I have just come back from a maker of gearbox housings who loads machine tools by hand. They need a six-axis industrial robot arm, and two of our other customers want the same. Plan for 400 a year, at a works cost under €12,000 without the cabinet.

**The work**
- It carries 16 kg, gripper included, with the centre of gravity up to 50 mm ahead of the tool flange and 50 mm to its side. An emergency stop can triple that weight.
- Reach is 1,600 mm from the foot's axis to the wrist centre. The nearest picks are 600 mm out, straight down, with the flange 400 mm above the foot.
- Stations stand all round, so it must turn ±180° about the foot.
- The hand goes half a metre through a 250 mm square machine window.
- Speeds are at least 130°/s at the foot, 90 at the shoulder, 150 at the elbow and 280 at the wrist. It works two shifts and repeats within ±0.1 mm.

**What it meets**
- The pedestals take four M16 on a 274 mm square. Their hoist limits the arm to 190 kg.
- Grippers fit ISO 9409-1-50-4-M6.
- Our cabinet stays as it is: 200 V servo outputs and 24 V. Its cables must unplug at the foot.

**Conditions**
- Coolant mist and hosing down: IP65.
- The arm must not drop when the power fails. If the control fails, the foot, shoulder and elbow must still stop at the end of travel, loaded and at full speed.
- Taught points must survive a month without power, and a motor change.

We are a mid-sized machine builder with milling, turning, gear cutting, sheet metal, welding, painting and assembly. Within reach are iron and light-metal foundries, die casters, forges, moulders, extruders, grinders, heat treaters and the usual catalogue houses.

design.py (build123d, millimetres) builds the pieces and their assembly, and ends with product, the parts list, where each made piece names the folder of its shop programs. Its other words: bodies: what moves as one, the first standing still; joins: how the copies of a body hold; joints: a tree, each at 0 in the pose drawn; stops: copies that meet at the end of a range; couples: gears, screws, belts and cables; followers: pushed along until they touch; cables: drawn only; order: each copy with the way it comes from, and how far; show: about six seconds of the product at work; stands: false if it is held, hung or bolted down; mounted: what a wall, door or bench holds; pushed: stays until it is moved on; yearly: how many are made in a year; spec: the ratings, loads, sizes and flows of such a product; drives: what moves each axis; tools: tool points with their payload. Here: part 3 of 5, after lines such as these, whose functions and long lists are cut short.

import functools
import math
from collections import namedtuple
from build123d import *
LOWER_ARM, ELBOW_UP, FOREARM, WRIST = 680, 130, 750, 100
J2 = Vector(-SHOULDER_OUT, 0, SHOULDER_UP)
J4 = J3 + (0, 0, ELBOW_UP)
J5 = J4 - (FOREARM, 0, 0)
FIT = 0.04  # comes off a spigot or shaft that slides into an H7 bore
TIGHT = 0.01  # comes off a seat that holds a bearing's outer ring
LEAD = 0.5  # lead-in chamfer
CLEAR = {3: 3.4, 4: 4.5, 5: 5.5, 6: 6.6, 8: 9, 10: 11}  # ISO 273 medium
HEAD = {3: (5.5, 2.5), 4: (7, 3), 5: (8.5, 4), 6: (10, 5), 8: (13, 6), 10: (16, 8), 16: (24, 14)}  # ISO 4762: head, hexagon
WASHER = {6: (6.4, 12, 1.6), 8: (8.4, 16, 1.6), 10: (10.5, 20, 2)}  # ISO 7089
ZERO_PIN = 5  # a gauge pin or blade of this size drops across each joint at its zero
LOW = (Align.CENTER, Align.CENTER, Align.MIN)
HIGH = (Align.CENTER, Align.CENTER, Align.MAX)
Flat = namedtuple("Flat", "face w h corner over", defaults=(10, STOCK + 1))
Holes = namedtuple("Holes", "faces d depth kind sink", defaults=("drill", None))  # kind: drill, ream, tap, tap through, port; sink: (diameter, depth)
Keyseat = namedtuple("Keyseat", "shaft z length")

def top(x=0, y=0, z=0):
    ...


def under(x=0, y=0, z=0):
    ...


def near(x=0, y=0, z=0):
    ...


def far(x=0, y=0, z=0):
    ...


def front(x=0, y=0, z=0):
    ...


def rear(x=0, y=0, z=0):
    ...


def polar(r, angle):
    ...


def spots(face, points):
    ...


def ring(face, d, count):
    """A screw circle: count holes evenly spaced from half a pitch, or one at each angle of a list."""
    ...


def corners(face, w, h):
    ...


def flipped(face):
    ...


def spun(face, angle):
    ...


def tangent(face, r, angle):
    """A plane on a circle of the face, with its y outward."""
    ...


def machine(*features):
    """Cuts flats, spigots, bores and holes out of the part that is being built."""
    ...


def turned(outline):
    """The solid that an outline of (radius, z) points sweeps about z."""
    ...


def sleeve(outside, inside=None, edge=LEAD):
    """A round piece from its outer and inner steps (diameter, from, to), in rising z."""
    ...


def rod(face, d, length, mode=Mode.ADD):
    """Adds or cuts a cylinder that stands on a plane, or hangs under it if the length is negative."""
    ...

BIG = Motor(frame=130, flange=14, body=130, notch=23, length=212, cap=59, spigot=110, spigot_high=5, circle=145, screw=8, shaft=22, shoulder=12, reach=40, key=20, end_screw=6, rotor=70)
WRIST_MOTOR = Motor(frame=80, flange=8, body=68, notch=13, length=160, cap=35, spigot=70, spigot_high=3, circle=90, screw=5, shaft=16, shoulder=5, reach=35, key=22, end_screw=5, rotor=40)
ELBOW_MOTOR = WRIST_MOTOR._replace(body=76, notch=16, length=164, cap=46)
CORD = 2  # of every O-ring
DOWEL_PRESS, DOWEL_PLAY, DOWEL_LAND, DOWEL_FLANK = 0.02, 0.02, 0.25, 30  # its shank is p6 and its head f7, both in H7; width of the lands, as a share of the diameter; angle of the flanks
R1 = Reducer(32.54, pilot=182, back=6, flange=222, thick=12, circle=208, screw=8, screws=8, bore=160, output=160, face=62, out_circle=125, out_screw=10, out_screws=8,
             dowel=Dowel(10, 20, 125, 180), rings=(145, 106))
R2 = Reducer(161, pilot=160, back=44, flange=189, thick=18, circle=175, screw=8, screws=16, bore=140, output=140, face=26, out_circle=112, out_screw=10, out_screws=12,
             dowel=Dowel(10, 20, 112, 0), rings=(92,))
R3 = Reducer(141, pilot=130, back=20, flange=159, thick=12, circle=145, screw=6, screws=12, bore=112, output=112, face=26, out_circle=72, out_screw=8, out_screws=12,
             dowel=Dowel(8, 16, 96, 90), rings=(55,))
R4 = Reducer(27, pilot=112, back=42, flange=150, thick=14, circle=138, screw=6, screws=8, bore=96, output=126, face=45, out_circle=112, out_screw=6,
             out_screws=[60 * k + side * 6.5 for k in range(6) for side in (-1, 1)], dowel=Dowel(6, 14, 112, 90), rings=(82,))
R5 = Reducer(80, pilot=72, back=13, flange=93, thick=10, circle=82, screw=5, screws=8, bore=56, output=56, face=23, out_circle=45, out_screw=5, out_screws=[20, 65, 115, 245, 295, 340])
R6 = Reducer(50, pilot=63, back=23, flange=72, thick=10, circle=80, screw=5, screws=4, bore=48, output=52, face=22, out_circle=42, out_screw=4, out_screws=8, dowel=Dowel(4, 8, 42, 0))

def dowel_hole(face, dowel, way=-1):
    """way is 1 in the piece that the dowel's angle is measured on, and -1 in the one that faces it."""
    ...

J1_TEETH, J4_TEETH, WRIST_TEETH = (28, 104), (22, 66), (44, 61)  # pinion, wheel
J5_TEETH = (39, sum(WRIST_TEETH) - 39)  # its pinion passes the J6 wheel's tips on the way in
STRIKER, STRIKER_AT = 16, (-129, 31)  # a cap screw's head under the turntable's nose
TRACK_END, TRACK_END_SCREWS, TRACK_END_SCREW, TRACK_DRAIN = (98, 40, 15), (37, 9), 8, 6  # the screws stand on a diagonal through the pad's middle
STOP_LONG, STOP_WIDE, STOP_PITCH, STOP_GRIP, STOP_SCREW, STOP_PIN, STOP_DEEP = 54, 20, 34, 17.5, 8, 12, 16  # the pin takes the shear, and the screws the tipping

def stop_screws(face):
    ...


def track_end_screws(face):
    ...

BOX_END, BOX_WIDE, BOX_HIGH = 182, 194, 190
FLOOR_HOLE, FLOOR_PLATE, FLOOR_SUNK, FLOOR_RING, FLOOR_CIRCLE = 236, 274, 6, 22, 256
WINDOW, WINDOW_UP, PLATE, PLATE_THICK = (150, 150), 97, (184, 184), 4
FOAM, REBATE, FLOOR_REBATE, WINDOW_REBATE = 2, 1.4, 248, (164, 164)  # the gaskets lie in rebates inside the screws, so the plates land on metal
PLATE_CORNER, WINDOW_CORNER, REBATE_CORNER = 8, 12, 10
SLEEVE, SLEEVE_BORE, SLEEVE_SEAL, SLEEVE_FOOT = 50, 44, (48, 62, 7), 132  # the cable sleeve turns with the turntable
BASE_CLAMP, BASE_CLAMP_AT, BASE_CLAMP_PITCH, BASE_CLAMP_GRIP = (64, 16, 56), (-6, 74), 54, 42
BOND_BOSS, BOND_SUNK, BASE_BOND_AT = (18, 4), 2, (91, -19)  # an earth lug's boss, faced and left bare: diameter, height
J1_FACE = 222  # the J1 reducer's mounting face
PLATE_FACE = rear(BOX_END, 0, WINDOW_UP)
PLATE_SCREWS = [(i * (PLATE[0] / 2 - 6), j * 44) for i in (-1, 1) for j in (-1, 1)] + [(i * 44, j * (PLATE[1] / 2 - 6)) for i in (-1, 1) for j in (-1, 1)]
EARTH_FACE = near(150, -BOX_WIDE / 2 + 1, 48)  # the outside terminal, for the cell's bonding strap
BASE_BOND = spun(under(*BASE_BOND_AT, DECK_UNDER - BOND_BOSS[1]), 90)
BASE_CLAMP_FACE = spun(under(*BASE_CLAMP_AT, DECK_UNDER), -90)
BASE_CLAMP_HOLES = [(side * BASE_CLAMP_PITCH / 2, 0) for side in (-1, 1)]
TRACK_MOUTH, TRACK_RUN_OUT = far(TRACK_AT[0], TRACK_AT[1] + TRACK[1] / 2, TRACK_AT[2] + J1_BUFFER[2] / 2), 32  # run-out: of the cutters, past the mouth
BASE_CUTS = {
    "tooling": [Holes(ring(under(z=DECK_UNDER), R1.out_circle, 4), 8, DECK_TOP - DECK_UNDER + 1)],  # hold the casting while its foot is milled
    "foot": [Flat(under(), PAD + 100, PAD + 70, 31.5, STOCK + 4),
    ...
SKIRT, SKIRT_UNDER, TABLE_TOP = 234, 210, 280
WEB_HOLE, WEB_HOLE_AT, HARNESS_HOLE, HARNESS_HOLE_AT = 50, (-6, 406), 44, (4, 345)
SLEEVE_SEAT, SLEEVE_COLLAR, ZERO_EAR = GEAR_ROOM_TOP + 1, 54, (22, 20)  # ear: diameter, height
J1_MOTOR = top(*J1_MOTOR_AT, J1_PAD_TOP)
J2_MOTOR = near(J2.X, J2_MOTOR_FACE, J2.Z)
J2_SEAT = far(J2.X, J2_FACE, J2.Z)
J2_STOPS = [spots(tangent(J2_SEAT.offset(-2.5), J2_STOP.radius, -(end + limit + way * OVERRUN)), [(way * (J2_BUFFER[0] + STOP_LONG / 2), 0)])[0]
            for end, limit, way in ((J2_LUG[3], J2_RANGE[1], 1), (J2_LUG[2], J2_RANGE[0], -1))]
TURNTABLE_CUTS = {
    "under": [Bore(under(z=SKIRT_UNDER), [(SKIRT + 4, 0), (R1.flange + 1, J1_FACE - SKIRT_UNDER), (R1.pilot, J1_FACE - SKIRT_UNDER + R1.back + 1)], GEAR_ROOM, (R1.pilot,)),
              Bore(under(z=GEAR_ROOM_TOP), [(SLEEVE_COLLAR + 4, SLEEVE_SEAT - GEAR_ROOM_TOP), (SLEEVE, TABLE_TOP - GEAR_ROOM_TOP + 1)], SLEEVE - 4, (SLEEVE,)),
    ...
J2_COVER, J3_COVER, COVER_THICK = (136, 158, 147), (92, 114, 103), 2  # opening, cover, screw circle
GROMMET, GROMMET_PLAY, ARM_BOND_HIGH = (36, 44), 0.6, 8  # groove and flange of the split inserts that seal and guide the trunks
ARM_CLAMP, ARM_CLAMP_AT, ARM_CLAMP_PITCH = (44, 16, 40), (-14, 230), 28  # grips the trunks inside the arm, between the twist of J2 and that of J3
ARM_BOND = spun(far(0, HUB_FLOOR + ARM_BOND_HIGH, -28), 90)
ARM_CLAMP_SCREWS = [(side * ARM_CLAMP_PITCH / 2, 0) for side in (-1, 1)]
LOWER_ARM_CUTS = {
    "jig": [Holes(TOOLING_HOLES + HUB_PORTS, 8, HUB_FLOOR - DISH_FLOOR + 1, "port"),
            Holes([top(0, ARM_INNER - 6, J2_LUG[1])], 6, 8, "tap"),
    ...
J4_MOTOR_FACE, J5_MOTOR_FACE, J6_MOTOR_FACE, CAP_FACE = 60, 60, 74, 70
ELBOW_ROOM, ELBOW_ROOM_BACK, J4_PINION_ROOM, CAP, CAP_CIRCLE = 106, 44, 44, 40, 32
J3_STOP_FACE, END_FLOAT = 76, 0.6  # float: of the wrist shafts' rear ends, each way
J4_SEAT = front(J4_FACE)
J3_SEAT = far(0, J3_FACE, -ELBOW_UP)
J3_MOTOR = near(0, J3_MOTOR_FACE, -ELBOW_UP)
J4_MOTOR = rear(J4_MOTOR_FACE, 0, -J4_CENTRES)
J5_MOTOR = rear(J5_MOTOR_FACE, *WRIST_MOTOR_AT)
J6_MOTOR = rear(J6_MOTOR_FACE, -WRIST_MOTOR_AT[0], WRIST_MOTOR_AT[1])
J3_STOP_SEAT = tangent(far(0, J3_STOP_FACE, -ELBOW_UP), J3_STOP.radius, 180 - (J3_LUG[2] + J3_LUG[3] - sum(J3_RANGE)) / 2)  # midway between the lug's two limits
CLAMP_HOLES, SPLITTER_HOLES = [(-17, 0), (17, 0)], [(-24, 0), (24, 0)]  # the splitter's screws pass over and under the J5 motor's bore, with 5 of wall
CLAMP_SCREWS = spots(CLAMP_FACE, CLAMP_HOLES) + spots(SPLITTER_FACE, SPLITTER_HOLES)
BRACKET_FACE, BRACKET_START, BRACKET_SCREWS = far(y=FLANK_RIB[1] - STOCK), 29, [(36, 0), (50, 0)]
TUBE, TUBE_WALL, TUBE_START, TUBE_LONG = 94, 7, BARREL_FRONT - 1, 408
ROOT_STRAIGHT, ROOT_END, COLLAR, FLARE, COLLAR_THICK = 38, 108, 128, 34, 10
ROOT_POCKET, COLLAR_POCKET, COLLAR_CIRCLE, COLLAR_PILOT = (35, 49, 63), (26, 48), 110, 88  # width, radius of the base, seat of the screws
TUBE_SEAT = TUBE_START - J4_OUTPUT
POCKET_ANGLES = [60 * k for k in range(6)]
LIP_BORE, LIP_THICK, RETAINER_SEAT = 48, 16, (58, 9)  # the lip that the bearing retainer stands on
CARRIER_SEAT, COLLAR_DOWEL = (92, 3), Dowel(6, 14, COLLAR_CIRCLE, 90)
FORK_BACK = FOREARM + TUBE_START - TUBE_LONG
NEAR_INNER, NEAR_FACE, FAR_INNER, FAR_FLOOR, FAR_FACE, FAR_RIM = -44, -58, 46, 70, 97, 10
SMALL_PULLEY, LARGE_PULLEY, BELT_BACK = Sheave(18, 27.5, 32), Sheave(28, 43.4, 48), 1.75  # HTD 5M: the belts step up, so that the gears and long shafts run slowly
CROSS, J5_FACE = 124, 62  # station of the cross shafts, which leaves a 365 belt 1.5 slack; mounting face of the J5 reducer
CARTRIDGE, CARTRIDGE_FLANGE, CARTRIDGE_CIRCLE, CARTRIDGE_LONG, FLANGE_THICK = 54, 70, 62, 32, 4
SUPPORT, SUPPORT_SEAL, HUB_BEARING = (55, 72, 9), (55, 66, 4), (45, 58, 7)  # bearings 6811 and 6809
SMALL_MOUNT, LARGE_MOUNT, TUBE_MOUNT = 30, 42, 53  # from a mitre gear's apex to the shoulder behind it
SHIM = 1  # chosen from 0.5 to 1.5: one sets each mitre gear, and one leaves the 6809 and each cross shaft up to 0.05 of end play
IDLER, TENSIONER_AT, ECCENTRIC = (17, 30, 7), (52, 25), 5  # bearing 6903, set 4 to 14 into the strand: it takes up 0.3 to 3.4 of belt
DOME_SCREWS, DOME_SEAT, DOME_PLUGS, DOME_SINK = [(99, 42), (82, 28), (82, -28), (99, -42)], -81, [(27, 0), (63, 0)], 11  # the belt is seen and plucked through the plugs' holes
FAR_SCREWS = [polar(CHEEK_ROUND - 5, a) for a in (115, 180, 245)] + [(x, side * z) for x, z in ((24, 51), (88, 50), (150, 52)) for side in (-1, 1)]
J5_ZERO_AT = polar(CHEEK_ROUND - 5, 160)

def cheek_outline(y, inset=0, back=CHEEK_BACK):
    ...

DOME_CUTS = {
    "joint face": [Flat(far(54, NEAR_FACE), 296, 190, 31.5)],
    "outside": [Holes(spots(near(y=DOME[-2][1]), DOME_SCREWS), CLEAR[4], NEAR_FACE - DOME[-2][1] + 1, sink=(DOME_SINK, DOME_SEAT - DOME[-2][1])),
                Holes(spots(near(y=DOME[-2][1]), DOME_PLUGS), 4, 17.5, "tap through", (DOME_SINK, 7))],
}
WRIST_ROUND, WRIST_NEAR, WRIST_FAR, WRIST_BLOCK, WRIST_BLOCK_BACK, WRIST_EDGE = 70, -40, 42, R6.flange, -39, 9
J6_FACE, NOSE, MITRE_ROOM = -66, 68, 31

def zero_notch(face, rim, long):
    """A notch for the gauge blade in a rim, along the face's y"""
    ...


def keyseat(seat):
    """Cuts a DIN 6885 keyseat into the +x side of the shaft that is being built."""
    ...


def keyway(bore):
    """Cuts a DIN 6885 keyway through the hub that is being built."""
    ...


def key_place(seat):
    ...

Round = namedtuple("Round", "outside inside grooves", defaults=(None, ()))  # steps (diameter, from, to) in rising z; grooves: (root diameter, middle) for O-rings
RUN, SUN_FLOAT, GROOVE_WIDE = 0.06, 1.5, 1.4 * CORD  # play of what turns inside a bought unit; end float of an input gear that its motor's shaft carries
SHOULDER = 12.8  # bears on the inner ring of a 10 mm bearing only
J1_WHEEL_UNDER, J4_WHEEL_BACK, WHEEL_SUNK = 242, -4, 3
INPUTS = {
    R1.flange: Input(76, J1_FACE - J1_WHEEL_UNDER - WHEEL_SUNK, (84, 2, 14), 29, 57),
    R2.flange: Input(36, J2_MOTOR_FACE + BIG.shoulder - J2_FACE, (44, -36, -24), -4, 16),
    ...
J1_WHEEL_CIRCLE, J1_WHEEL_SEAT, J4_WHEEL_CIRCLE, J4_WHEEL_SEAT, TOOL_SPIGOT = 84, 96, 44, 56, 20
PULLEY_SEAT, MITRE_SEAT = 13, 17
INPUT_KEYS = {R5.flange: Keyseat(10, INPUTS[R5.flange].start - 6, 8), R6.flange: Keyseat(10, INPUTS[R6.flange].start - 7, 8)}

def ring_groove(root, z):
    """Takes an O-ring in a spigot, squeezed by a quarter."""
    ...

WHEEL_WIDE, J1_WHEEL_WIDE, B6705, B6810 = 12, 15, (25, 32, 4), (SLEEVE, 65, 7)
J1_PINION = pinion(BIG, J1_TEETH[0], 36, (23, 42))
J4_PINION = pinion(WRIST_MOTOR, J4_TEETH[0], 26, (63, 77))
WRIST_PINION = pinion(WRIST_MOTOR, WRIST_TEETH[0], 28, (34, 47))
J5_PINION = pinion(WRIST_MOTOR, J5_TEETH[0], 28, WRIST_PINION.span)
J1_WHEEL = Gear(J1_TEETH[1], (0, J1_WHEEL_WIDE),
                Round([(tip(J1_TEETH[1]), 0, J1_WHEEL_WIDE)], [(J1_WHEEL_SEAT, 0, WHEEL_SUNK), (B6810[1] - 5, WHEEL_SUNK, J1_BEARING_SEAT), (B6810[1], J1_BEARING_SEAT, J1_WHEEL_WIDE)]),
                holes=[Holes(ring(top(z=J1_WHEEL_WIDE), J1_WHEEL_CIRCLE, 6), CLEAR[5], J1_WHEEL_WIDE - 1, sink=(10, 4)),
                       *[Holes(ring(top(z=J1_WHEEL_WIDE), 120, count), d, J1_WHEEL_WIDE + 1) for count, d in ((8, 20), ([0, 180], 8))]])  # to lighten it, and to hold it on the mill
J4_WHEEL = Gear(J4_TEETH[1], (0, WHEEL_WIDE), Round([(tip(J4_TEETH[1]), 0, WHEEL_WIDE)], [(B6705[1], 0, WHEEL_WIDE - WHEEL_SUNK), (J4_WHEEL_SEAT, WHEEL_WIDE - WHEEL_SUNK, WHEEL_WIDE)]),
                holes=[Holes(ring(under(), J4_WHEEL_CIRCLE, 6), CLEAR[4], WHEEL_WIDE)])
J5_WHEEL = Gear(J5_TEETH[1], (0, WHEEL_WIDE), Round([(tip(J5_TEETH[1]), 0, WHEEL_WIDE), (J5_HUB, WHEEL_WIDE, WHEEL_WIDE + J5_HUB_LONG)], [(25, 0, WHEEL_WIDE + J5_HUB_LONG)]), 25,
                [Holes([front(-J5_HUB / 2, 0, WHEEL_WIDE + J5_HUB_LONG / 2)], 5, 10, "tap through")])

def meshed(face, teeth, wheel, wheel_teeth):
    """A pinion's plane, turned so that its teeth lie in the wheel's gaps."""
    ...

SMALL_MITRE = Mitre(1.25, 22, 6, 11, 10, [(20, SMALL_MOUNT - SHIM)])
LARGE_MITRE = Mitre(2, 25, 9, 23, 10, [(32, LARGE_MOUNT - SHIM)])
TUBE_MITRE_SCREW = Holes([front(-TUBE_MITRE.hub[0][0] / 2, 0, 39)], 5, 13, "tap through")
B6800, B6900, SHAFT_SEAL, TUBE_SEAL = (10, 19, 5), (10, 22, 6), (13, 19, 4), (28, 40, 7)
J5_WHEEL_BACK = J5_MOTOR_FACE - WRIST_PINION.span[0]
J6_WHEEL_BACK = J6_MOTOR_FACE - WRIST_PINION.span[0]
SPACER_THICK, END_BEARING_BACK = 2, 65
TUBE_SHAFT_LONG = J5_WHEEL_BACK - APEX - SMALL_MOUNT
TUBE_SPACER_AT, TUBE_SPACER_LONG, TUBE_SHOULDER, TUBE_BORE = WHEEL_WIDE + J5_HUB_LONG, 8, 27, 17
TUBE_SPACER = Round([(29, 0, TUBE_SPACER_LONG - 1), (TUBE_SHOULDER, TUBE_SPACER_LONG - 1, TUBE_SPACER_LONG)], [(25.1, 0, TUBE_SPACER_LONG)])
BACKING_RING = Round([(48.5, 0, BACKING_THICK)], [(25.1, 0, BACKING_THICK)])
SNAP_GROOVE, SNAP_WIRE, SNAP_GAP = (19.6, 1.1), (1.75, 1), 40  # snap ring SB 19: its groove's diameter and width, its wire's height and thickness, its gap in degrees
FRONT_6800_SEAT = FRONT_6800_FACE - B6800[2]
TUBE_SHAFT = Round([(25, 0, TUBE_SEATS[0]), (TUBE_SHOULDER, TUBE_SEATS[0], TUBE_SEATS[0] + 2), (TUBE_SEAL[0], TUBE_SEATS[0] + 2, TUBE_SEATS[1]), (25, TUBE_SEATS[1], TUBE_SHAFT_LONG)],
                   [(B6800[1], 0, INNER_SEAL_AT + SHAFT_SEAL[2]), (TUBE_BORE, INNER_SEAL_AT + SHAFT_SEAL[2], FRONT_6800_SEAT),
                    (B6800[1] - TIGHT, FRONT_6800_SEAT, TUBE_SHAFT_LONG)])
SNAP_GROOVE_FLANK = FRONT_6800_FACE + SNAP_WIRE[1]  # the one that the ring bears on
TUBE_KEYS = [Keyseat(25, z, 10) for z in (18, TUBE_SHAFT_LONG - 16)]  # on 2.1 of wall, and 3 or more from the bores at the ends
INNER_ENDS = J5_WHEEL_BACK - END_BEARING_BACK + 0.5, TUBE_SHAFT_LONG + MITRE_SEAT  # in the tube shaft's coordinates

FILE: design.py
INNER_SHAFT = Round([(10, INNER_ENDS[0], B6800[2]), (SHAFT_SEAL[0], B6800[2], 13), (TUBE_BORE - 2, 13, TUBE_SHAFT_LONG - 9),
                     (SHOULDER, TUBE_SHAFT_LONG - 9, FRONT_6800_SEAT), (10, FRONT_6800_SEAT, INNER_ENDS[1])])
INNER_KEYS = [Keyseat(10, -10, 8), Keyseat(10, TUBE_SHAFT_LONG + 7, 8)]
CROSS_SHOULDER = -B6900[2] - SHIM  # a shim lies between it and the bearing at the pulley's end
CROSS_SHAFT = Round([(10, -CARTRIDGE_LONG - MITRE_SEAT, B6900[2] - CARTRIDGE_LONG), (SHAFT_SEAL[0], B6900[2] - CARTRIDGE_LONG, CROSS_SHOULDER), (10, CROSS_SHOULDER, SPACER_THICK + PULLEY_SEAT)])
CROSS_KEYS = [Keyseat(10, -CARTRIDGE_LONG - 7, 8), Keyseat(10, SPACER_THICK + 6, 8)]
CARTRIDGE_SEAL_SEAT = B6900[2] + 1 + SHAFT_SEAL[2] - CARTRIDGE_LONG
CARTRIDGE_BORE = [(B6900[1] - TIGHT, -CARTRIDGE_LONG, B6900[2] - CARTRIDGE_LONG), (SHAFT_SEAL[1], B6900[2] - CARTRIDGE_LONG, CARTRIDGE_SEAL_SEAT),
                  (17, CARTRIDGE_SEAL_SEAT, -B6900[2] - 2), (SHAFT_SEAL[1], -B6900[2] - 2, -B6900[2]), (B6900[1] - TIGHT, -B6900[2], 0)]
FORK_CARTRIDGE = Round([(CARTRIDGE - FIT, -CARTRIDGE_LONG, -FLANGE_THICK), (CARTRIDGE_FLANGE, -FLANGE_THICK, 0)], CARTRIDGE_BORE, [(CARTRIDGE - 1.5 * CORD, -10)])
FORK_CARTRIDGE_HOLES = Holes(ring(top(), CARTRIDGE_CIRCLE, 4), CLEAR[4], FLANGE_THICK + 1)
WRIST_SEAT = NEAR_FACE - FLANGE_THICK - WRIST_NEAR
WRIST_CARTRIDGE = Round([(MITRE_ROOM - FIT, -CARTRIDGE_LONG, WRIST_SEAT), (SUPPORT[0], WRIST_SEAT, -FLANGE_THICK), (60, -FLANGE_THICK, 0)], CARTRIDGE_BORE, [(MITRE_ROOM - 1.5 * CORD, -27)])
WRIST_CARTRIDGE_HOLES = Holes(ring(top(), R5.out_circle, R5.out_screws), CLEAR[R5.out_screw], 1 - WRIST_SEAT, sink=(9, 3))  # the heads pass 4 under the belt
PULLEY_FLANGE, PULLEY_WIDE = 3, 14
GROOVE_DEEP, GROOVE_ROUND, GROOVE_FLARE, GROOVE_TIP = 2.2, 1.6, 6, 0.5  # HTD 5M groove: depth, radius at its root, angle of each flank, radius at the tips
BELT_WIDE, BELT_UP = 9, 6
SPACER = Round([(SHOULDER, 0, SPACER_THICK)], [(10.1, 0, SPACER_THICK)])
IDLER_UP = BELT_UP + (BELT_WIDE - IDLER[2]) / 2
TENSIONER_TOP = IDLER_UP + IDLER[2] + 0.1
TENSIONER = Round([(20, -FLANGE_THICK, IDLER_UP), (IDLER[0], IDLER_UP, TENSIONER_TOP)])
TENSIONER_HOLES = [Holes([top(ECCENTRIC, 0, TENSIONER_TOP)], CLEAR[4], TENSIONER_TOP + FLANGE_THICK + 1), Holes([top(-5, 0, TENSIONER_TOP)], 2.5, 5)]
RETAINER_LONG = FORK_BACK + RETAINER_SEAT[1] - CROSS - TUBE_MOUNT - SHIM
RETAINER = Round([(RETAINER_SEAT[0] - 0.2, 0, RETAINER_LONG)], [(52, 0, RETAINER_LONG)])
CAP_THICK = 4
CAP_SPIGOT = CAP_FACE - END_BEARING_BACK - END_FLOAT
END_CAP = Round([(B6900[1] - FIT, -CAP_SPIGOT, 0), (CAP, 0, CAP_THICK)], [(17, -CAP_SPIGOT, 0), (0, 0, CAP_THICK)])
END_CAP_HOLES = Holes(ring(top(z=CAP_THICK), CAP_CIRCLE, 4), CLEAR[3], CAP_THICK + 1)
SLEEVE_TOP, J1_BEARING_TOP = TABLE_TOP + 5, J1_WHEEL_UNDER + J1_WHEEL_WIDE
CABLE_SLEEVE = Round([(SLEEVE_SEAL[0], SLEEVE_FOOT, J1_BEARING_TOP - B6810[2] - 1), (SLEEVE, J1_BEARING_TOP - B6810[2] - 1, J1_BEARING_TOP), (SLEEVE_COLLAR, J1_BEARING_TOP, SLEEVE_SEAT),
                      (SLEEVE + 0.06, SLEEVE_SEAT, SLEEVE_TOP)], [(SLEEVE_BORE, SLEEVE_FOOT, SLEEVE_TOP)])
CARRIER_HIGH, CARRIER_PLAY = TUBE_SEAL[2] + 2, 0.15
SEAL_CARRIER = Round([(CARRIER_SEAT[0] - CARRIER_PLAY, 0, CARRIER_SEAT[1]), (TUBE_SEAL[1] + 10, CARRIER_SEAT[1], CARRIER_HIGH)], [(TUBE_SEAL[1], 0, TUBE_SEAL[2]), (TUBE_SEAL[0] + 4, TUBE_SEAL[2], CARRIER_HIGH)])
PINION_WASHER_THICK = 4
J1_PINION_WASHER, PINION_WASHER = (Round([(m.shaft - 0.1, -1.5, 0), (d, 0, PINION_WASHER_THICK)], [(CLEAR[m.end_screw], -1.5, PINION_WASHER_THICK)]) for m, d in ((BIG, 32), (WRIST_MOTOR, 24)))

# Tool flange to ISO 9409-1-50-4-M6
TOOL_RIM, TOOL_RECESS, TOOL_CIRCLE, TOOL_THICK, TOOL_SUNK = 63, (31.5, 6), 50, WRIST + J6_FACE - R6.face, 5
TOOL_FLANGE = Round([(TOOL_SPIGOT - FIT, -2.5, 0), (TOOL_RIM, 0, TOOL_THICK)], [(0, -2.5, TOOL_THICK - TOOL_RECESS[1]), (TOOL_RECESS[0], TOOL_THICK - TOOL_RECESS[1], TOOL_THICK)])
TOOL_HOLES = [Holes(ring(top(z=TOOL_THICK), TOOL_CIRCLE, 4), 6, TOOL_THICK + 1, "tap through"),
              Holes(ring(top(z=TOOL_THICK), TOOL_CIRCLE, [270]), 6, TOOL_THICK + 2, "ream"),
              Holes(ring(top(z=TOOL_THICK), R6.out_circle, R6.out_screws), CLEAR[R6.out_screw], TOOL_THICK + 1, sink=(7.5, TOOL_SUNK))]
TOOL_BACK_CUTS = [dowel_hole(under(), R6.dowel), zero_notch(under(), -TOOL_RIM / 2 - 1, 5)]


def end_threads(shaft):
    return [Holes([face], 4, 10, "tap") for face in (under(z=shaft.outside[0][1]), top(z=shaft.outside[-1][2]))]


def make_round(blank, holes=(), keys=()):
    with BuildPart() as p:
        add(sleeve(*blank[:2], edge=0.3 if blank.outside[0][0] < 30 else LEAD))
        for groove in blank.grooves:
            add(ring_groove(*groove), mode=Mode.SUBTRACT)
        for seat in keys:
            keyseat(seat)
        machine(*holes)
    return p.part


def make_cable_sleeve():
    return make_round(CABLE_SLEEVE)


def make_tube_shaft():
    with BuildPart() as p:
        add(make_round(TUBE_SHAFT, keys=TUBE_KEYS))
        rod(under(z=SNAP_GROOVE_FLANK), *SNAP_GROOVE, Mode.SUBTRACT)
    return p.part


def make_inner_shaft():
    return make_round(INNER_SHAFT, end_threads(INNER_SHAFT), INNER_KEYS)


def make_cross_shaft():
    return make_round(CROSS_SHAFT, end_threads(CROSS_SHAFT), CROSS_KEYS)


def make_fork_cartridge():
    return make_round(FORK_CARTRIDGE, [FORK_CARTRIDGE_HOLES])


def make_wrist_cartridge():
    return make_round(WRIST_CARTRIDGE, [WRIST_CARTRIDGE_HOLES])


def make_spacer():
    return make_round(SPACER)


def make_tensioner():
    """An eccentric post: turned about its screw with a pin in the small hole, it presses the idler on the belt's back."""
    return make_round(TENSIONER, TENSIONER_HOLES)


def make_tube_spacer():
    return make_round(TUBE_SPACER)


def make_backing_ring():
    """Lies between the tube shaft's shoulder and its mitre gear, and hangs both long shafts on the 6809's inner ring."""
    return make_round(BACKING_RING)


def make_bearing_retainer():
    """Holds the 6809's outer ring in the fork against the mitre gears' thrust."""
    return make_round(RETAINER)


def make_end_cap():
    return make_round(END_CAP, [END_CAP_HOLES])


def make_tool_flange():
    return make_round(TOOL_FLANGE, TOOL_HOLES + TOOL_BACK_CUTS)


def make_seal_carrier():
    """Shuts the J4 reducer's output round the tube shaft."""
    return make_round(SEAL_CARRIER)


def make_pinion_washer(blank):
    """Piloted in the pinion's bore, which it spans."""
    return make_round(blank)


def pulley_blank(pulley):
    return Round([(pulley.flange, 0, PULLEY_FLANGE), (pulley.tip, PULLEY_FLANGE, PULLEY_WIDE)], [(10, 0, PULLEY_WIDE)])


def groove_centres(pulley):
    """The centres of a groove's root and of the tip beside it, and the normal of the flank between them; the groove lies about +x."""
    root, along, normal = Vector(pulley.tip / 2 - GROOVE_DEEP + GROOVE_ROUND, 0), Vector(polar(1, GROOVE_FLARE)), Vector(polar(1, GROOVE_FLARE + 90))
    aside = root.dot(normal) + GROOVE_ROUND + GROOVE_TIP
    return root, normal * aside + along * math.sqrt((pulley.tip / 2 - GROOVE_TIP) ** 2 - aside ** 2), normal


def belt_groove(pulley):
    root, corner, normal = groove_centres(pulley)
    with BuildSketch(top(z=PULLEY_FLANGE)) as s:
        with BuildLine():
            bottom = CenterArc(root, GROOVE_ROUND, 180, GROOVE_FLARE - 90)
            flank = Line(bottom @ 1, corner - normal * GROOVE_TIP)
            crest = TangentArc(flank @ 1, corner + corner.normalized() * GROOVE_TIP, tangent=flank % 1)
            Polyline(crest @ 1, (pulley.tip / 2 + 1, (crest @ 1).Y), (pulley.tip / 2 + 1, 0))
            mirror(about=Plane.XZ)
        make_face()
    return s.sketch


def make_pulley(pulley):
    groove = belt_groove(pulley)
    with BuildPart() as p:
        add(sleeve(*pulley_blank(pulley)[:2]))
        extrude([face for place in PolarLocations(0, pulley.teeth) for face in groove.moved(place).faces()], PULLEY_WIDE, (0, 0, 1), mode=Mode.SUBTRACT)
        keyway(10)
    return p.part


def belt_loop(lift):
    """The belt's way round both pulleys, lifted off their tips, and under the idler."""
    idler, bent = Vector(TENSIONER_AT), IDLER[1] / 2 + BELT_BACK - lift
    below = Vector(0, -1).rotate(Axis.Z, -math.degrees(math.asin((LARGE_PULLEY.tip - SMALL_PULLEY.tip) / 2 / CROSS)))
    lower, upper = [], []
    with BuildSketch() as s:
        with BuildLine():
            for centre, pulley, way in ((Vector(), SMALL_PULLEY, -1), (Vector(CROSS, 0), LARGE_PULLEY, 1)):
                r, reach = pulley.tip / 2 + lift, idler - centre
                normal = reach.normalized().rotate(Axis.Z, -way * math.degrees(math.acos((r + bent) / reach.length)))
                lower.append(centre + below * r)
                upper.append(idler - normal * bent)
                wrap = ThreePointArc(lower[-1], centre + (way * r, 0), centre + normal * r)
                Line(wrap @ 1, upper[-1])
            ThreePointArc(upper[0], idler + ((upper[0] + upper[1]) / 2 - idler).normalized() * bent, upper[1])
            Line(*lower)
        make_face()
    return s.sketch


def make_belt():
    """HTD 365-5M-9, drawn without its teeth"""
    with BuildPart() as p:
        with BuildSketch():
            add(belt_loop(BELT_BACK - 0.01))
            add(belt_loop(0.01), mode=Mode.SUBTRACT)
        extrude(amount=BELT_WIDE)
    return p.part


# ---------------------------------------------------------------- sheet pieces
SOCKET, SOCKET_INSERT, SOCKET_CUTOUT, SOCKET_HOLES, SOCKET_AT = (43, 93, 4), 18, (35, 60), (32, 83), [(y, 27) for y in (52, 0, -52)]  # size 10B bulkhead housing
HOOD_TOP = 56
BOARD, BOARD_THICK, BOARD_AT, BOARD_HOLES, STANDOFF = (136, 46), 1.6, (0, -44), (128, 38), (5.5, 18)  # standoff: hexagon, length
HATCH, HATCH_AT, HATCH_CORNER, HATCH_REBATE, HATCH_COVER, HATCH_PITCH = (112, 32), (0, -46), 5, (122, 42), (148, 48), 136  # the cells face this opening, and are changed through it
CELL_ROW, CELL_INNER, CELL_PINS, CELL_PEGS = -5, 4, 51.99, (46.48, 11.99, 2.64)  # AA holders, Keystone 2460; pegs: apart along and across, diameter
WASHER_THICK, FAR_COVER_THICK = 2, 3
BRACKET_WIDE, BRACKET_THICK, LEAD_CLAMP = 22, 4, (44, 14, 18)
LEAD_CLAMPS = [top(104, 0, BRACKET_THICK), spun(top(200, 0, BRACKET_THICK), -90)]  # on the bracket: for J3 and J4, and for J5 and J6
BRACKET_THREADS = Holes([hole for face in LEAD_CLAMPS for hole in spots(face, CLAMP_HOLES)], 4, BRACKET_THICK + 1, "tap through")
FLOOR_GASKET, WINDOW_GASKET, GASKET, GASKET_SET = FLOOR_REBATE - 0.5, [side - 0.5 for side in WINDOW_REBATE], 1.5, 1.2  # the sockets' gaskets: free and squeezed
SOCKET_THREADS = Holes([hole for face in spots(top(z=PLATE_THICK), SOCKET_AT) for hole in corners(face, *SOCKET_HOLES)], 4, PLATE_THICK + 1, "tap through")
HATCH_GASKET, HATCH_FACE = [side - 0.5 for side in HATCH_REBATE], top(*HATCH_AT, PLATE_THICK)

HATCH_SEAT = Flat(HATCH_FACE.offset(-REBATE), *HATCH_REBATE, REBATE_CORNER, REBATE + 0.5)
HATCH_THREADS = Holes(spots(HATCH_FACE, [(side * HATCH_PITCH / 2, 0) for side in (-1, 1)]), 4, PLATE_THICK + 1, "tap through")
STANDOFF_HOLES = Holes(corners(top(*BOARD_AT, PLATE_THICK), *BOARD_HOLES), 3, PLATE_THICK + 1, "tap through")


def make_disc(d, thick, hole=0, circle=0, screw=0):
    with BuildPart() as p:
        with BuildSketch():
            Circle(d / 2)
            if hole:
                Circle(hole / 2, mode=Mode.SUBTRACT)
            if circle:
                with PolarLocations(circle / 2, 6, 30):
                    Circle(CLEAR[screw] / 2, mode=Mode.SUBTRACT)
        extrude(amount=thick)
    return p.part


def make_floor_plate():
    return make_disc(FLOOR_PLATE, COVER_THICK, 0, FLOOR_CIRCLE, 5)


def make_floor_gasket():
    return make_disc(FLOOR_GASKET, FOAM, FLOOR_HOLE)


def make_gasket(outside, opening, corner):
    with BuildPart() as p:
        with BuildSketch():
            RectangleRounded(*outside, REBATE_CORNER)
            RectangleRounded(*opening, corner, mode=Mode.SUBTRACT)
        extrude(amount=FOAM)
    return p.part


def make_connector_gasket():
    return make_gasket(WINDOW_GASKET, WINDOW, WINDOW_CORNER)


def make_battery_gasket():
    return make_gasket(HATCH_GASKET, HATCH, HATCH_CORNER)


def make_battery_cover():
    with BuildPart() as p:
        with BuildSketch():
            RectangleRounded(*HATCH_COVER, PLATE_CORNER)
            with GridLocations(HATCH_PITCH, 0, 2, 1):
                Circle(CLEAR[HATCH_THREADS.d] / 2, mode=Mode.SUBTRACT)
        extrude(amount=PLATE_THICK)
    return p.part


def make_lead_bracket():
    """Reaches back between the wrist motors, and carries the clamps of their leads."""
    long = LEAD_CLAMPS[1].origin.X - BRACKET_START
    with BuildPart() as p:
        with BuildSketch() as s:
            with Locations((BRACKET_START + long / 2, 0)):
                Rectangle(long, BRACKET_WIDE)
            with Locations((BRACKET_START + long, 0)):
                Rectangle(LEAD_CLAMP[1] + 4, LEAD_CLAMP[0] + 4)
            fillet(s.vertices(), 4)
            with Locations(*BRACKET_SCREWS):
                Circle(CLEAR[4] / 2, mode=Mode.SUBTRACT)
        extrude(amount=BRACKET_THICK)
        machine(BRACKET_THREADS)
    return p.part


def make_shoulder_cover():
    return make_disc(J2_COVER[1], COVER_THICK, GROMMET[0], J2_COVER[2], 4)


def make_elbow_cover():
    return make_disc(J3_COVER[1], COVER_THICK, GROMMET[0], J3_COVER[2], 4)


def make_pulley_washer(pulley):
    return make_disc(pulley.flange, WASHER_THICK, CLEAR[4])


def connector_plate_blank():
    with BuildPart() as p:
        with BuildSketch():
            RectangleRounded(*PLATE, PLATE_CORNER)
            with Locations(*PLATE_SCREWS):
                Circle(CLEAR[5] / 2, mode=Mode.SUBTRACT)
            with Locations(*SOCKET_AT):
                RectangleRounded(*SOCKET_CUTOUT, 2, mode=Mode.SUBTRACT)
            with Locations(HATCH_AT):
                RectangleRounded(*HATCH, HATCH_CORNER, mode=Mode.SUBTRACT)
        extrude(amount=PLATE_THICK)
    return p.part


def make_connector_plate():
    with BuildPart() as p:
        add(connector_plate_blank())
        machine(HATCH_SEAT, SOCKET_THREADS, STANDOFF_HOLES, HATCH_THREADS)
    return p.part


def make_far_cover():
    outline = near().to_local_coords(cheek_outline(0))
    with BuildPart() as p:
        extrude(outline, FAR_COVER_THICK, (0, 0, 1))
        with Locations(*FAR_SCREWS):
            Hole(CLEAR[4] / 2)
        with Locations(J5_ZERO_AT):
            Hole(CLEAR[ZERO_PIN] / 2)
    return p.part


def make_battery_board():
    with BuildPart() as p:
        with BuildSketch():
            RectangleRounded(*BOARD, 2)
            with GridLocations(*BOARD_HOLES, 2, 2):
                Circle(1.6, mode=Mode.SUBTRACT)
            with Locations(*[(side * (CELL_INNER + CELL_PINS / 2) + k * CELL_PEGS[0] / 2, CELL_ROW - k * CELL_PEGS[1] / 2) for side in (-1, 1) for k in (-1, 1)]):
                Circle(CELL_PEGS[2] / 2, mode=Mode.SUBTRACT)
        extrude(amount=BOARD_THICK)
    return p.part


# ---------------------------------------------------------------- standard parts
END_WASHER, TOOTH_WASHER = (4.3, 12, 1.6), (6.4, 11, 0.7)  # DIN 7349, DIN 6798
LANES, ENTRY_SEAL = [(-8, 11, 12), (7, 12, 9), (9, -11, 10), (15, 1, 6), (-6, -12, 10), (-15, -1, 6)], (SLEEVE_BORE + 2.5, 16)  # x, y and diameter of the cables in the J1 sleeve
CLAMP, CLAMP_WAYS, TRUNK_SIDES = (44, 14, 14), [(5, 12), (-7, 9)], (6, -6.5)  # ways: offset, diameter
SPLITTER, SPLITTER_EAR, CLAMP_GRIP, BUSH = (30, 44, 16), 11, 10, (41, 50, 5)  # bush: bore, flange, its height
MOTOR_LEAD, LEAD_PITCH = 6, 7  # from the splitter to the elbow's motors, in two layers
ARM_CLAMP_WAYS_UP, ARM_CLAMP_THREADS = ARM_CLAMP[2] - 9, Holes(spots(under(), ARM_CLAMP_SCREWS), 5, 13, "tap")
STANDOFF_THREAD, LUG_THICK, LUG_LONG = Holes([under()], 3, 5.5, "tap"), 0.8, 16


def make_screw(standard, d, length):
    head, hexagon = HEAD[d]
    shank = [(0, -length), (d / 2 - 0.5, -length), (d / 2, 0.5 - length), (d / 2, 0)]
    with BuildPart() as p:
        if standard == "ISO4762":
            high = d
            add(turned([*shank, (head / 2, 0), (head / 2, 0.9 * d), (0.45 * head, d), (0, d)]))
        elif standard == "ISO7380":
            high, hexagon = 0.55 * d, 0.62 * d
            add(turned([*shank, (0.95 * d, 0), (0.95 * d, 0.08 * d), (0.8 * d, 0.28 * d), (0.42 * d, high), (0, high)]))
        else:
            high, hexagon = 0, d / 2
            add(turned([*shank, (0, 0)]))
        with BuildSketch(top(z=high)):
            RegularPolygon(hexagon / 2, 6, major_radius=False)
        extrude(amount=-0.45 * d, mode=Mode.SUBTRACT)
    return p.part


def make_ring(bore, outside, wide):
    return sleeve([(outside, 0, wide)], [(bore, 0, wide)], 0.2 * (wide > 1))


def make_bearing_rings(bore, outside, wide):
    race = bore + 0.32 * (outside - bore)
    return make_ring(bore, race, wide), make_ring(race + 0.4, outside, wide)


def make_thin_bearing_rings(bore, outside, wide):
    """The inner ring carries the balls, drawn as a band in the outer ring's groove"""
    race, balls, a, b = bore + 0.32 * (outside - bore), bore + 0.7 * (outside - bore), 0.3 * wide, 0.7 * wide
    return (sleeve([(race, 0, a), (balls, a, b), (race, b, wide)], [(bore, 0, wide)], 0.2),
            sleeve([(outside, 0, wide)], [(race + 0.4, 0, a - 0.03), (balls + RUN, a - 0.03, b + 0.03), (race + 0.4, b + 0.03, wide)], 0.2))


def make_snap_ring():
    with BuildPart() as p:
        with BuildSketch(near(SNAP_GROOVE[0] / 2)):
            Rectangle(*SNAP_WIRE, align=(Align.MAX, Align.MIN))
        revolve(axis=Axis.Z, revolution_arc=360 - SNAP_GAP)
    return p.part


def make_lip_seal(shaft, seat, wide):
    section = [(1, 0), (1, 1), (0.15, 1), (0, 0.5), (0, 0.3), (0.25, 0.3), (0.35, 0.8), (0.8, 0.8), (0.8, 0)]  # as shares of its height and width
    return turned([((shaft + up * (seat - shaft)) / 2, along * wide) for up, along in section])


def make_o_ring(bore):
    with BuildPart() as p:
        Torus((bore + CORD) / 2, CORD / 2)
    return p.part


def make_dowel(d, length):
    return sleeve([(d, 0, length)], edge=d / 12)


def make_diamond_pin(dowel):
    """The head, under the shank, bears on two lands along x only, and so leaves the centring to the pilot."""
    d, half, land = dowel.d, dowel.length / 2, DOWEL_LAND * dowel.d / 2
    ridge = land + d / 2 * math.tan(math.radians(DOWEL_FLANK))
    with BuildPart() as p:
        add(sleeve([(d - DOWEL_PLAY, 0, half), (d + DOWEL_PRESS, half, dowel.length)], edge=d / 12))
        with BuildSketch():
            Circle(d)
            Polygon((d / 2, -land), (d / 2, land), (0, ridge), (-d / 2, land), (-d / 2, -land), (0, -ridge), align=None, mode=Mode.SUBTRACT)
        extrude(amount=half, mode=Mode.SUBTRACT)
    return p.part


def make_grommet():
    """A split insert: it seals a hub's cover, and lets each trunk turn in a wiper lip."""
    groove, flange = GROMMET
    with BuildPart() as p:
        add(sleeve([(flange - 4, -3, 0), (groove, 0, COVER_THICK), (flange, COVER_THICK, COVER_THICK + 7)]))
        for across, (_, d) in zip(TRUNK_SIDES, CLAMP_WAYS):
            rod(top(across, 0, -3), d + GROMMET_PLAY, COVER_THICK + 9, Mode.SUBTRACT)
            rod(top(across), d, COVER_THICK + 7, Mode.SUBTRACT)
    return p.part


def make_sleeve_bush():
    """Rounds the sleeve's lower mouth for the cables."""
    bore, flange, high = BUSH
    with BuildPart() as p:
        add(sleeve([(flange, -high, 0), (SLEEVE_BORE + 0.2, 0, 10)], [(bore, -high, 10)], 0))
        fillet(p.edges().group_by(Axis.Z)[0].sort_by(SortBy.RADIUS)[0], high - 1.5)
    return p.part


def make_base_clamp():
    """Holds the six cables under the deck, where the loop of J1 starts."""
    with BuildPart() as p:
        Box(*BASE_CLAMP, align=LOW)
        for x, y, d in LANES:
            rod(far(y, -BASE_CLAMP[1], BASE_CLAMP[2] / 2 - x), d, 2 * BASE_CLAMP[1], Mode.SUBTRACT)
        with Locations(*spots(top(z=BASE_CLAMP[2]), BASE_CLAMP_HOLES)):
            CounterBoreHole(CLEAR[4] / 2, 3.75, BASE_CLAMP[2] - BASE_CLAMP_GRIP)
    return p.part


def make_splitter():
    """Potted: the two trunks end in it, and the eight motor leads start."""
    with BuildPart() as p:
        Box(*SPLITTER, align=LOW)
        fillet(p.edges().filter_by(Axis.Y), 2)
        with BuildSketch():
            SlotCenterPoint((0, 0), SPLITTER_HOLES[1], SPLITTER_EAR)
            with Locations(*SPLITTER_HOLES):
                Circle(CLEAR[4] / 2, mode=Mode.SUBTRACT)
        extrude(amount=CLAMP_GRIP)
    return p.part


def make_entry_seal():
    """Shuts the top of the J1 sleeve, and anchors all six cables on the turntable."""
    with BuildPart() as p:
        add(sleeve([(ENTRY_SEAL[0], 0, ENTRY_SEAL[1])]))
        for x, y, d in LANES:
            rod(top(x, y), 0.9 * d, ENTRY_SEAL[1], Mode.SUBTRACT)
    return p.part


def make_web_gland():
    """Grips both trunks in the turntable's web, between the twist of J1 and that of J2."""
    with BuildPart() as p:
        add(sleeve([(HARNESS_HOLE + 3, -10, 0), (HARNESS_HOLE + 8, 0, 3)]))
        for across, (_, d) in zip(TRUNK_SIDES, CLAMP_WAYS):
            rod(top(across, 0, -10), 0.9 * d, 13, Mode.SUBTRACT)
    return p.part


def make_standoff():
    """Its stud shuts the plate's hole."""
    with BuildPart() as p:
        with BuildSketch():
            RegularPolygon(STANDOFF[0] / 2, 6, major_radius=False)
        extrude(amount=STANDOFF[1])
        rod(top(z=STANDOFF[1]), 3, PLATE_THICK)
        machine(STANDOFF_THREAD)
    return p.part


def make_earth_lug():
    with BuildPart() as p:
        with BuildSketch():
            Circle(5.5)
            Rectangle(4, LUG_LONG, align=(Align.CENTER, Align.MAX))
            Circle(3.25, mode=Mode.SUBTRACT)
        extrude(amount=LUG_THICK)
        rod(far(0, -LUG_LONG, 2.2), 4, 5)
    return p.part


def make_clamp():
    with BuildPart() as p:
        Box(*CLAMP, align=LOW)
        for across, d in CLAMP_WAYS:
            rod(far(across, -CLAMP[1], CLAMP[2] / 2), d, 2 * CLAMP[1], Mode.SUBTRACT)
        with Locations(*spots(top(z=CLAMP[2]), CLAMP_HOLES)):
            CounterBoreHole(CLEAR[4] / 2, 3.75, CLAMP[2] - CLAMP_GRIP)
    return p.part


def make_arm_clamp():
    """Closed on the trunks at the bench, and drawn into the lower arm with them."""
    with BuildPart() as p:
        Box(*ARM_CLAMP, align=LOW)
        for across, (_, d) in zip(TRUNK_SIDES, CLAMP_WAYS):
            rod(far(across, -ARM_CLAMP[1], ARM_CLAMP_WAYS_UP), d, 2 * ARM_CLAMP[1], Mode.SUBTRACT)
        machine(ARM_CLAMP_THREADS)
    return p.part


def lead_way(row, layer):
    """A motor lead's place in its clamp."""
    return Vector((row - 0.5) * LEAD_PITCH, 0, LEAD_CLAMP[2] / 2 + (layer - 0.5) * LEAD_PITCH)


def make_lead_clamp():
    with BuildPart() as p:
        Box(*LEAD_CLAMP, align=LOW)
        for row in (0, 1):
            for layer in (0, 1):
                rod(far(*lead_way(row, layer)).offset(-LEAD_CLAMP[1]), MOTOR_LEAD, 2 * LEAD_CLAMP[1], Mode.SUBTRACT)
        with Locations(*spots(top(z=LEAD_CLAMP[2]), CLAMP_HOLES)):
            CounterBoreHole(CLEAR[4] / 2, 3.75, LEAD_CLAMP[2] - CLAMP_GRIP)
    return p.part


def socket_flange():
    with BuildSketch() as s:
        RectangleRounded(*SOCKET[:2], 4)
        with GridLocations(*SOCKET_HOLES, 2, 2):
            Circle(CLEAR[4] / 2, mode=Mode.SUBTRACT)
    return s.sketch


def make_socket_gasket():
    with BuildPart() as p:
        with BuildSketch():
            add(socket_flange())
            RectangleRounded(*SOCKET_CUTOUT, 2, mode=Mode.SUBTRACT)
        extrude(amount=GASKET)
    return p.part


def make_socket():
    """Bulkhead housing with its contact insert, drawn in one with the cabinet cable's hood that its two levers hold"""
    wide, _, thick = SOCKET
    with BuildPart() as p:
        extrude(socket_flange(), thick)
        with BuildSketch():
            RectangleRounded(wide - 1, 72, 4)
        extrude(amount=HOOD_TOP)
        chamfer(p.faces().sort_by(Axis.Z)[-1].edges(), 3)
        Box(SOCKET_CUTOUT[0] - 3, SOCKET_CUTOUT[1] - 3, SOCKET_INSERT, align=HIGH)
        for end in (-1, 1):
            for side in (-1, 1):
                with BuildSketch(rear(side * wide / 2)):
                    SlotCenterPoint((end * 26, 24), (end * 32, 36), 9)
                extrude(amount=1.2, both=True)
            rod(rear(-wide / 2, end * 33, 36), 7, wide)
    return p.part


# ---------------------------------------------------------------- where things sit
ELBOW, ARM, FORK = Pos(J4), Pos(J2), Pos(J5)
TUBE_AT = ELBOW * front(TUBE_START).location
REDUCER_AT = {"J1": under(z=J1_FACE).location * Rot(0, 0, 180 / R1.screws), "J2": J2_SEAT.location, "J3": ELBOW * J3_SEAT.location, "J4": ELBOW * J4_SEAT.location,
              "J5": FORK * near(y=J5_FACE).location, "J6": FORK * front(J6_FACE).location}
REDUCERS = dict(zip(REDUCER_AT, (R1, R2, R3, R4, R5, R6)))
OUTPUT_AT = {**REDUCER_AT, "J1": under(z=J1_FACE).location}
J1_WHEEL_AT, J4_WHEEL_AT, J5_WHEEL_AT, J6_WHEEL_AT = top(z=J1_WHEEL_UNDER), front(J4_WHEEL_BACK), front(J5_WHEEL_BACK), front(J6_WHEEL_BACK)
MOTORS = {"J1": BIG, "J2": BIG, "J3": ELBOW_MOTOR, "J4": WRIST_MOTOR, "J5": WRIST_MOTOR, "J6": WRIST_MOTOR}
MOTOR_AT = {"J1": flipped(J1_MOTOR).location, "J2": spun(flipped(J2_MOTOR), 180).location, "J3": ELBOW * flipped(J3_MOTOR).location,
            "J4": ELBOW * spun(flipped(J4_MOTOR), 90).location, "J5": ELBOW * flipped(J5_MOTOR).location, "J6": ELBOW * spun(flipped(J6_MOTOR), 180).location}
ROTOR_AT = {"J1": meshed(flipped(J1_MOTOR), J1_TEETH[0], J1_WHEEL_AT, J1_TEETH[1]).location, "J2": flipped(J2_MOTOR).location, "J3": MOTOR_AT["J3"],
            "J4": ELBOW * meshed(flipped(J4_MOTOR), J4_TEETH[0], J4_WHEEL_AT, J4_TEETH[1]).location,
            "J5": ELBOW * meshed(flipped(J5_MOTOR), J5_TEETH[0], J5_WHEEL_AT, J5_TEETH[1]).location,
            "J6": ELBOW * meshed(flipped(J6_MOTOR), WRIST_TEETH[0], J6_WHEEL_AT, WRIST_TEETH[1]).location}
SHAFTS_AT = ELBOW * J5_WHEEL_AT.location
APEX_AT = FORK * rear(CROSS).location
NEAR_OUT, FAR_OUT = NEAR_FACE - FLANGE_THICK, FAR_FLOOR + FLANGE_THICK
CARTRIDGE_AT = [FORK * face.location for face in (far(CROSS, FAR_OUT), near(CROSS, NEAR_OUT), near(0, NEAR_OUT))]  # J5 cross shaft, J6 cross shaft, J6 bend shaft
CROSS_AT = [place * Rot(0, 0, 180 / g.teeth) for place, g in zip(CARTRIDGE_AT, (LARGE_MITRE, SMALL_MITRE, SMALL_MITRE))]
CROSS_MITRE_AT = [place * Pos(0, 0, -CARTRIDGE_LONG - mount) for place, mount in zip(CROSS_AT, (LARGE_MOUNT, SMALL_MOUNT, SMALL_MOUNT))]
SMALL_MITRE_AT = [APEX_AT, *CROSS_MITRE_AT[1:], FORK * front().location]
PULLEY_AT = [place * Pos(0, 0, SPACER_THICK) for place in (*CROSS_AT, FORK * far(y=FAR_OUT).location)]
BELT_AT = [FORK * face.offset(BELT_UP).location for face in (far(y=FAR_OUT), near(y=NEAR_OUT))]
TENSIONER_PLACES = [FORK * spots(face, [TENSIONER_AT])[0].location for face in (far(y=FAR_OUT), near(y=NEAR_OUT))]
TOOL_AT = FORK * front(J6_FACE - R6.face).location
PLATE_AT, BOND_AT = PLATE_FACE.location, [BASE_BOND.offset(-BOND_SUNK).location, ARM * ARM_BOND.offset(-BOND_SUNK).location]
LUG_AT = [place * Pos(0, 0, TOOTH_WASHER[2]) for place in BOND_AT]
SOCKET_BACK = BOX_END + GASKET_SET + PLATE_THICK - SOCKET_INSERT
BOARD_PLACE, HATCH_PLACE = PLATE_AT * Pos(*BOARD_AT, -STANDOFF[1] - BOARD_THICK), PLATE_AT * HATCH_FACE.location
SOCKET_PLACES = [PLATE_AT * Pos(*at, PLATE_THICK) for at in SOCKET_AT]
BRACKET_AT = ELBOW * BRACKET_FACE.location
STOP_AT = [*[face.location for face in J2_STOPS], ELBOW * J3_STOP_SEAT.location]
DOWEL_AT = {j: OUTPUT_AT[j] * tangent(top(z=r.face - r.dowel.length / 2), r.dowel.circle / 2, r.dowel.angle).location for j, r in REDUCERS.items() if r.dowel}
DOWEL_AT["collar"] = TUBE_AT * tangent(top(z=TUBE_LONG - COLLAR_DOWEL.length / 2), COLLAR_DOWEL.circle / 2, COLLAR_DOWEL.angle).location
CARRIER_AT = TUBE_AT * Pos(0, 0, TUBE_SEAT)
SMALL_SHIM_AT = [place * Pos(0, 0, g.hub[-1][1]) for place, g in ((CROSS_MITRE_AT[0], LARGE_MITRE), *[(place, SMALL_MITRE) for place in SMALL_MITRE_AT])]
CROSS_SHIM_AT = [place * Pos(0, 0, CROSS_SHOULDER) for place in CROSS_AT]
END_BEARING_AT = ELBOW * rear(END_BEARING_BACK - B6900[2]).location
BEARING_6900_AT = [place * Pos(0, 0, z) for place in CARTRIDGE_AT for z in (-CARTRIDGE_LONG, -B6900[2])] + [END_BEARING_AT]
BEARING_6800_AT = [SHAFTS_AT, SHAFTS_AT * Pos(0, 0, FRONT_6800_SEAT)]
MITRE_WASHER_AT = [place * under(z=g.toe).location for place, g in ((CROSS_MITRE_AT[0], LARGE_MITRE), *[(place, SMALL_MITRE) for place in SMALL_MITRE_AT])]
SMALL_WASHER_AT = [*MITRE_WASHER_AT, END_BEARING_AT * Pos(0, 0, B6900[2]), *[place * Pos(ECCENTRIC, 0, TENSIONER_TOP) for place in TENSIONER_PLACES]]
PINION_END_AT = [ROTOR_AT[j] * Pos(0, 0, g.span[1]) for j, g in (("J1", J1_PINION), ("J4", J4_PINION), ("J5", J5_PINION), ("J6", WRIST_PINION))]
SMALL_KEY_AT = ([place * key_place(seat) for place in CROSS_AT for seat in CROSS_KEYS] + [SHAFTS_AT * key_place(seat) for seat in INNER_KEYS] +
                [REDUCER_AT[j] * key_place(INPUT_KEYS[REDUCERS[j].flange]) for j in ("J5", "J6")])


def seats(place, faces, lift=0):
    return [place * face.offset(lift).location for face in faces]


def case_screws(joint):
    r = REDUCERS[joint]
    return seats(REDUCER_AT[joint], ring(under(z=-r.thick) if r is R5 else top(z=r.thick - 5 * (r is R6)), r.circle, r.screws))


def motor_screws(joint):
    return seats(MOTOR_AT[joint], ring(under(z=-MOTORS[joint].flange), MOTORS[joint].circle, 4))


HOME = Pos()
SCREWS = {  # name: standard, thread, length, places
    "J1 output screw": ("ISO4762", 10, 35, seats(HOME, BASE_CUTS["foot"][3].faces, -2)),
    "J1 case screw": ("ISO4762", 8, 25, case_screws("J1")),
    "J1 wheel screw": ("ISO4762", 5, 16, seats(J1_WHEEL_AT.location, J1_WHEEL.holes[0].faces, -J1_WHEEL.holes[0].sink[1])),
    "J1 pinion screw": ("ISO7380", 6, 16, [PINION_END_AT[0] * Pos(0, 0, PINION_WASHER_THICK)]),
    "Striker": ("ISO4762", STRIKER, 25, seats(HOME, TURNTABLE_CUTS["under"][4].faces, -1)),
    "Track end screw": ("ISO4762", TRACK_END_SCREW, 25, seats(HOME, track_end_screws(TRACK_MOUTH), TRACK_END[2])),
    "Stop screw": ("ISO4762", STOP_SCREW, 30, [s for place in STOP_AT for s in seats(place, stop_screws(top(z=STOP_GRIP)))]),
    "J2 input screw": ("ISO4762", 6, 55, [REDUCER_AT["J2"] * Pos(0, 0, INPUTS[R2.flange].end)]),
    "J3 input screw": ("ISO4762", 5, 70, [REDUCER_AT["J3"] * Pos(0, 0, INPUTS[R3.flange].end)]),
    "Large motor screw": ("ISO4762", 8, 22, motor_screws("J1") + motor_screws("J2")),
    "J2 case screw": ("ISO4762", 8, 30, case_screws("J2")),
    "J2 output screw": ("ISO4762", 10, 45, seats(ARM, LOWER_ARM_CUTS["covers"][3].faces, WASHER[10][2] - 4)),
    "J3 case screw": ("ISO4762", 6, 22, case_screws("J3")),
    "J3 output screw": ("ISO4762", 8, 30, seats(ARM, LOWER_ARM_CUTS["covers"][4].faces, WASHER[8][2] - 2)),
    "Small motor screw": ("ISO4762", 5, 16, [s for j in ("J3", "J4", "J5", "J6") for s in motor_screws(j)]),
    "J4 pinion screw": ("ISO4762", 5, 55, [PINION_END_AT[1] * Pos(0, 0, PINION_WASHER_THICK)]),
    "Wrist pinion screw": ("ISO4762", 5, 25, [place * Pos(0, 0, PINION_WASHER_THICK) for place in PINION_END_AT[2:]]),
    "J4 wheel screw": ("ISO4762", 4, 16, seats(ELBOW * J4_WHEEL_AT.location, J4_WHEEL.holes[0].faces)),
    "J4 case screw": ("ISO4762", 6, 25, case_screws("J4")),
    "J4 output screw": ("ISO4762", 6, 45, seats(TUBE_AT, ring(top(z=ROOT_POCKET[2]), R4.out_circle, R4.out_screws), WASHER[6][2])),
    "Collar screw": ("ISO4762", 6, 25, seats(TUBE_AT, ring(under(z=TUBE_LONG - COLLAR_THICK), COLLAR_CIRCLE, POCKET_ANGLES), WASHER[6][2])),
    "End cap screw": ("ISO4762", 3, 10, seats(ELBOW * rear(CAP_FACE).location, END_CAP_HOLES.faces)),
    "Hub set screw": ("ISO4026", 5, 8, [SHAFTS_AT * front(-12.5 - 8, 0, J5_WHEEL.holes[0].faces[0].origin.Z).location, APEX_AT * front(-12.5 - 8, 0, TUBE_MITRE_SCREW.faces[0].origin.Z).location]),
    "Shaft end screw": ("ISO7380", 4, 12, [place * Pos(0, 0, END_WASHER[2]) for place in MITRE_WASHER_AT] + [place * Pos(0, 0, PULLEY_WIDE + WASHER_THICK) for place in PULLEY_AT]),
    "End bearing screw": ("ISO7380", 4, 10, [SMALL_WASHER_AT[5] * Pos(0, 0, END_WASHER[2])]),
    "Tensioner screw": ("ISO7380", 4, 25, [place * Pos(0, 0, END_WASHER[2]) for place in SMALL_WASHER_AT[6:]]),
    "Cartridge screw": ("ISO7380", 4, 10, [s for place in CARTRIDGE_AT[:2] for s in seats(place, FORK_CARTRIDGE_HOLES.faces)]),
    "J5 case screw": ("ISO4762", 5, 18, case_screws("J5")),
    "J5 output screw": ("ISO4762", 5, 110, seats(CARTRIDGE_AT[2], WRIST_CARTRIDGE_HOLES.faces, -WRIST_CARTRIDGE_HOLES.sink[1])),
    "J6 case screw": ("ISO4762", 5, 14, case_screws("J6")),

    "Tool flange screw": ("ISO4762", 4, 12, seats(TOOL_AT, TOOL_HOLES[2].faces, -TOOL_SUNK)),
    "Near cover screw": ("ISO4762", 4, 30, seats(FORK, spots(near(y=DOME_SEAT), DOME_SCREWS))),
    "Inspection plug": ("ISO7380", 4, 8, seats(FORK, DOME_CUTS["outside"][1].faces, -7)),
    "Far cover screw": ("ISO7380", 4, 10, seats(FORK, spots(far(y=FAR_FACE), FAR_SCREWS), FAR_COVER_THICK)),
    "Hub cover screw": ("ISO7380", 4, 8, seats(ARM, LOWER_ARM_CUTS["covers"][2].faces, COVER_THICK)),
    "Clamp screw": ("ISO4762", 4, 16, seats(ELBOW, CLAMP_SCREWS, CLAMP_GRIP) + seats(BRACKET_AT, BRACKET_THREADS.faces, CLAMP_GRIP)),
    "Bracket screw": ("ISO4762", 4, 10, seats(BRACKET_AT, spots(top(z=BRACKET_THICK), BRACKET_SCREWS))),
    "Arm clamp screw": ("ISO7380", 5, 16, seats(ARM, LOWER_ARM_CUTS["covers"][5].faces, -LOWER_ARM_CUTS["covers"][5].sink[1])),
    "Base clamp screw": ("ISO4762", 4, 50, seats(HOME, spots(BASE_CLAMP_FACE, BASE_CLAMP_HOLES), BASE_CLAMP_GRIP)),
    "Plate screw": ("ISO7380", 5, 10, seats(HOME, BASE_CUTS["foot"][2].faces, COVER_THICK) + seats(HOME, BASE_CUTS["back"][1].faces, PLATE_THICK)),
    "Socket screw": ("ISO4762", 4, 10, seats(PLATE_AT, SOCKET_THREADS.faces, GASKET_SET + SOCKET[2])),
    "Board screw": ("ISO4762", 3, 6, seats(BOARD_PLACE, corners(under(), *BOARD_HOLES))),
    "Battery cover screw": ("ISO4762", 4, 10, seats(PLATE_AT, HATCH_THREADS.faces, PLATE_THICK)),
    "Earth screw": ("ISO7380", 6, 10, [EARTH_FACE.offset(-1).location]),
    "Bond screw": ("ISO4762", 6, 10, [place * Pos(0, 0, LUG_THICK) for place in LUG_AT]),
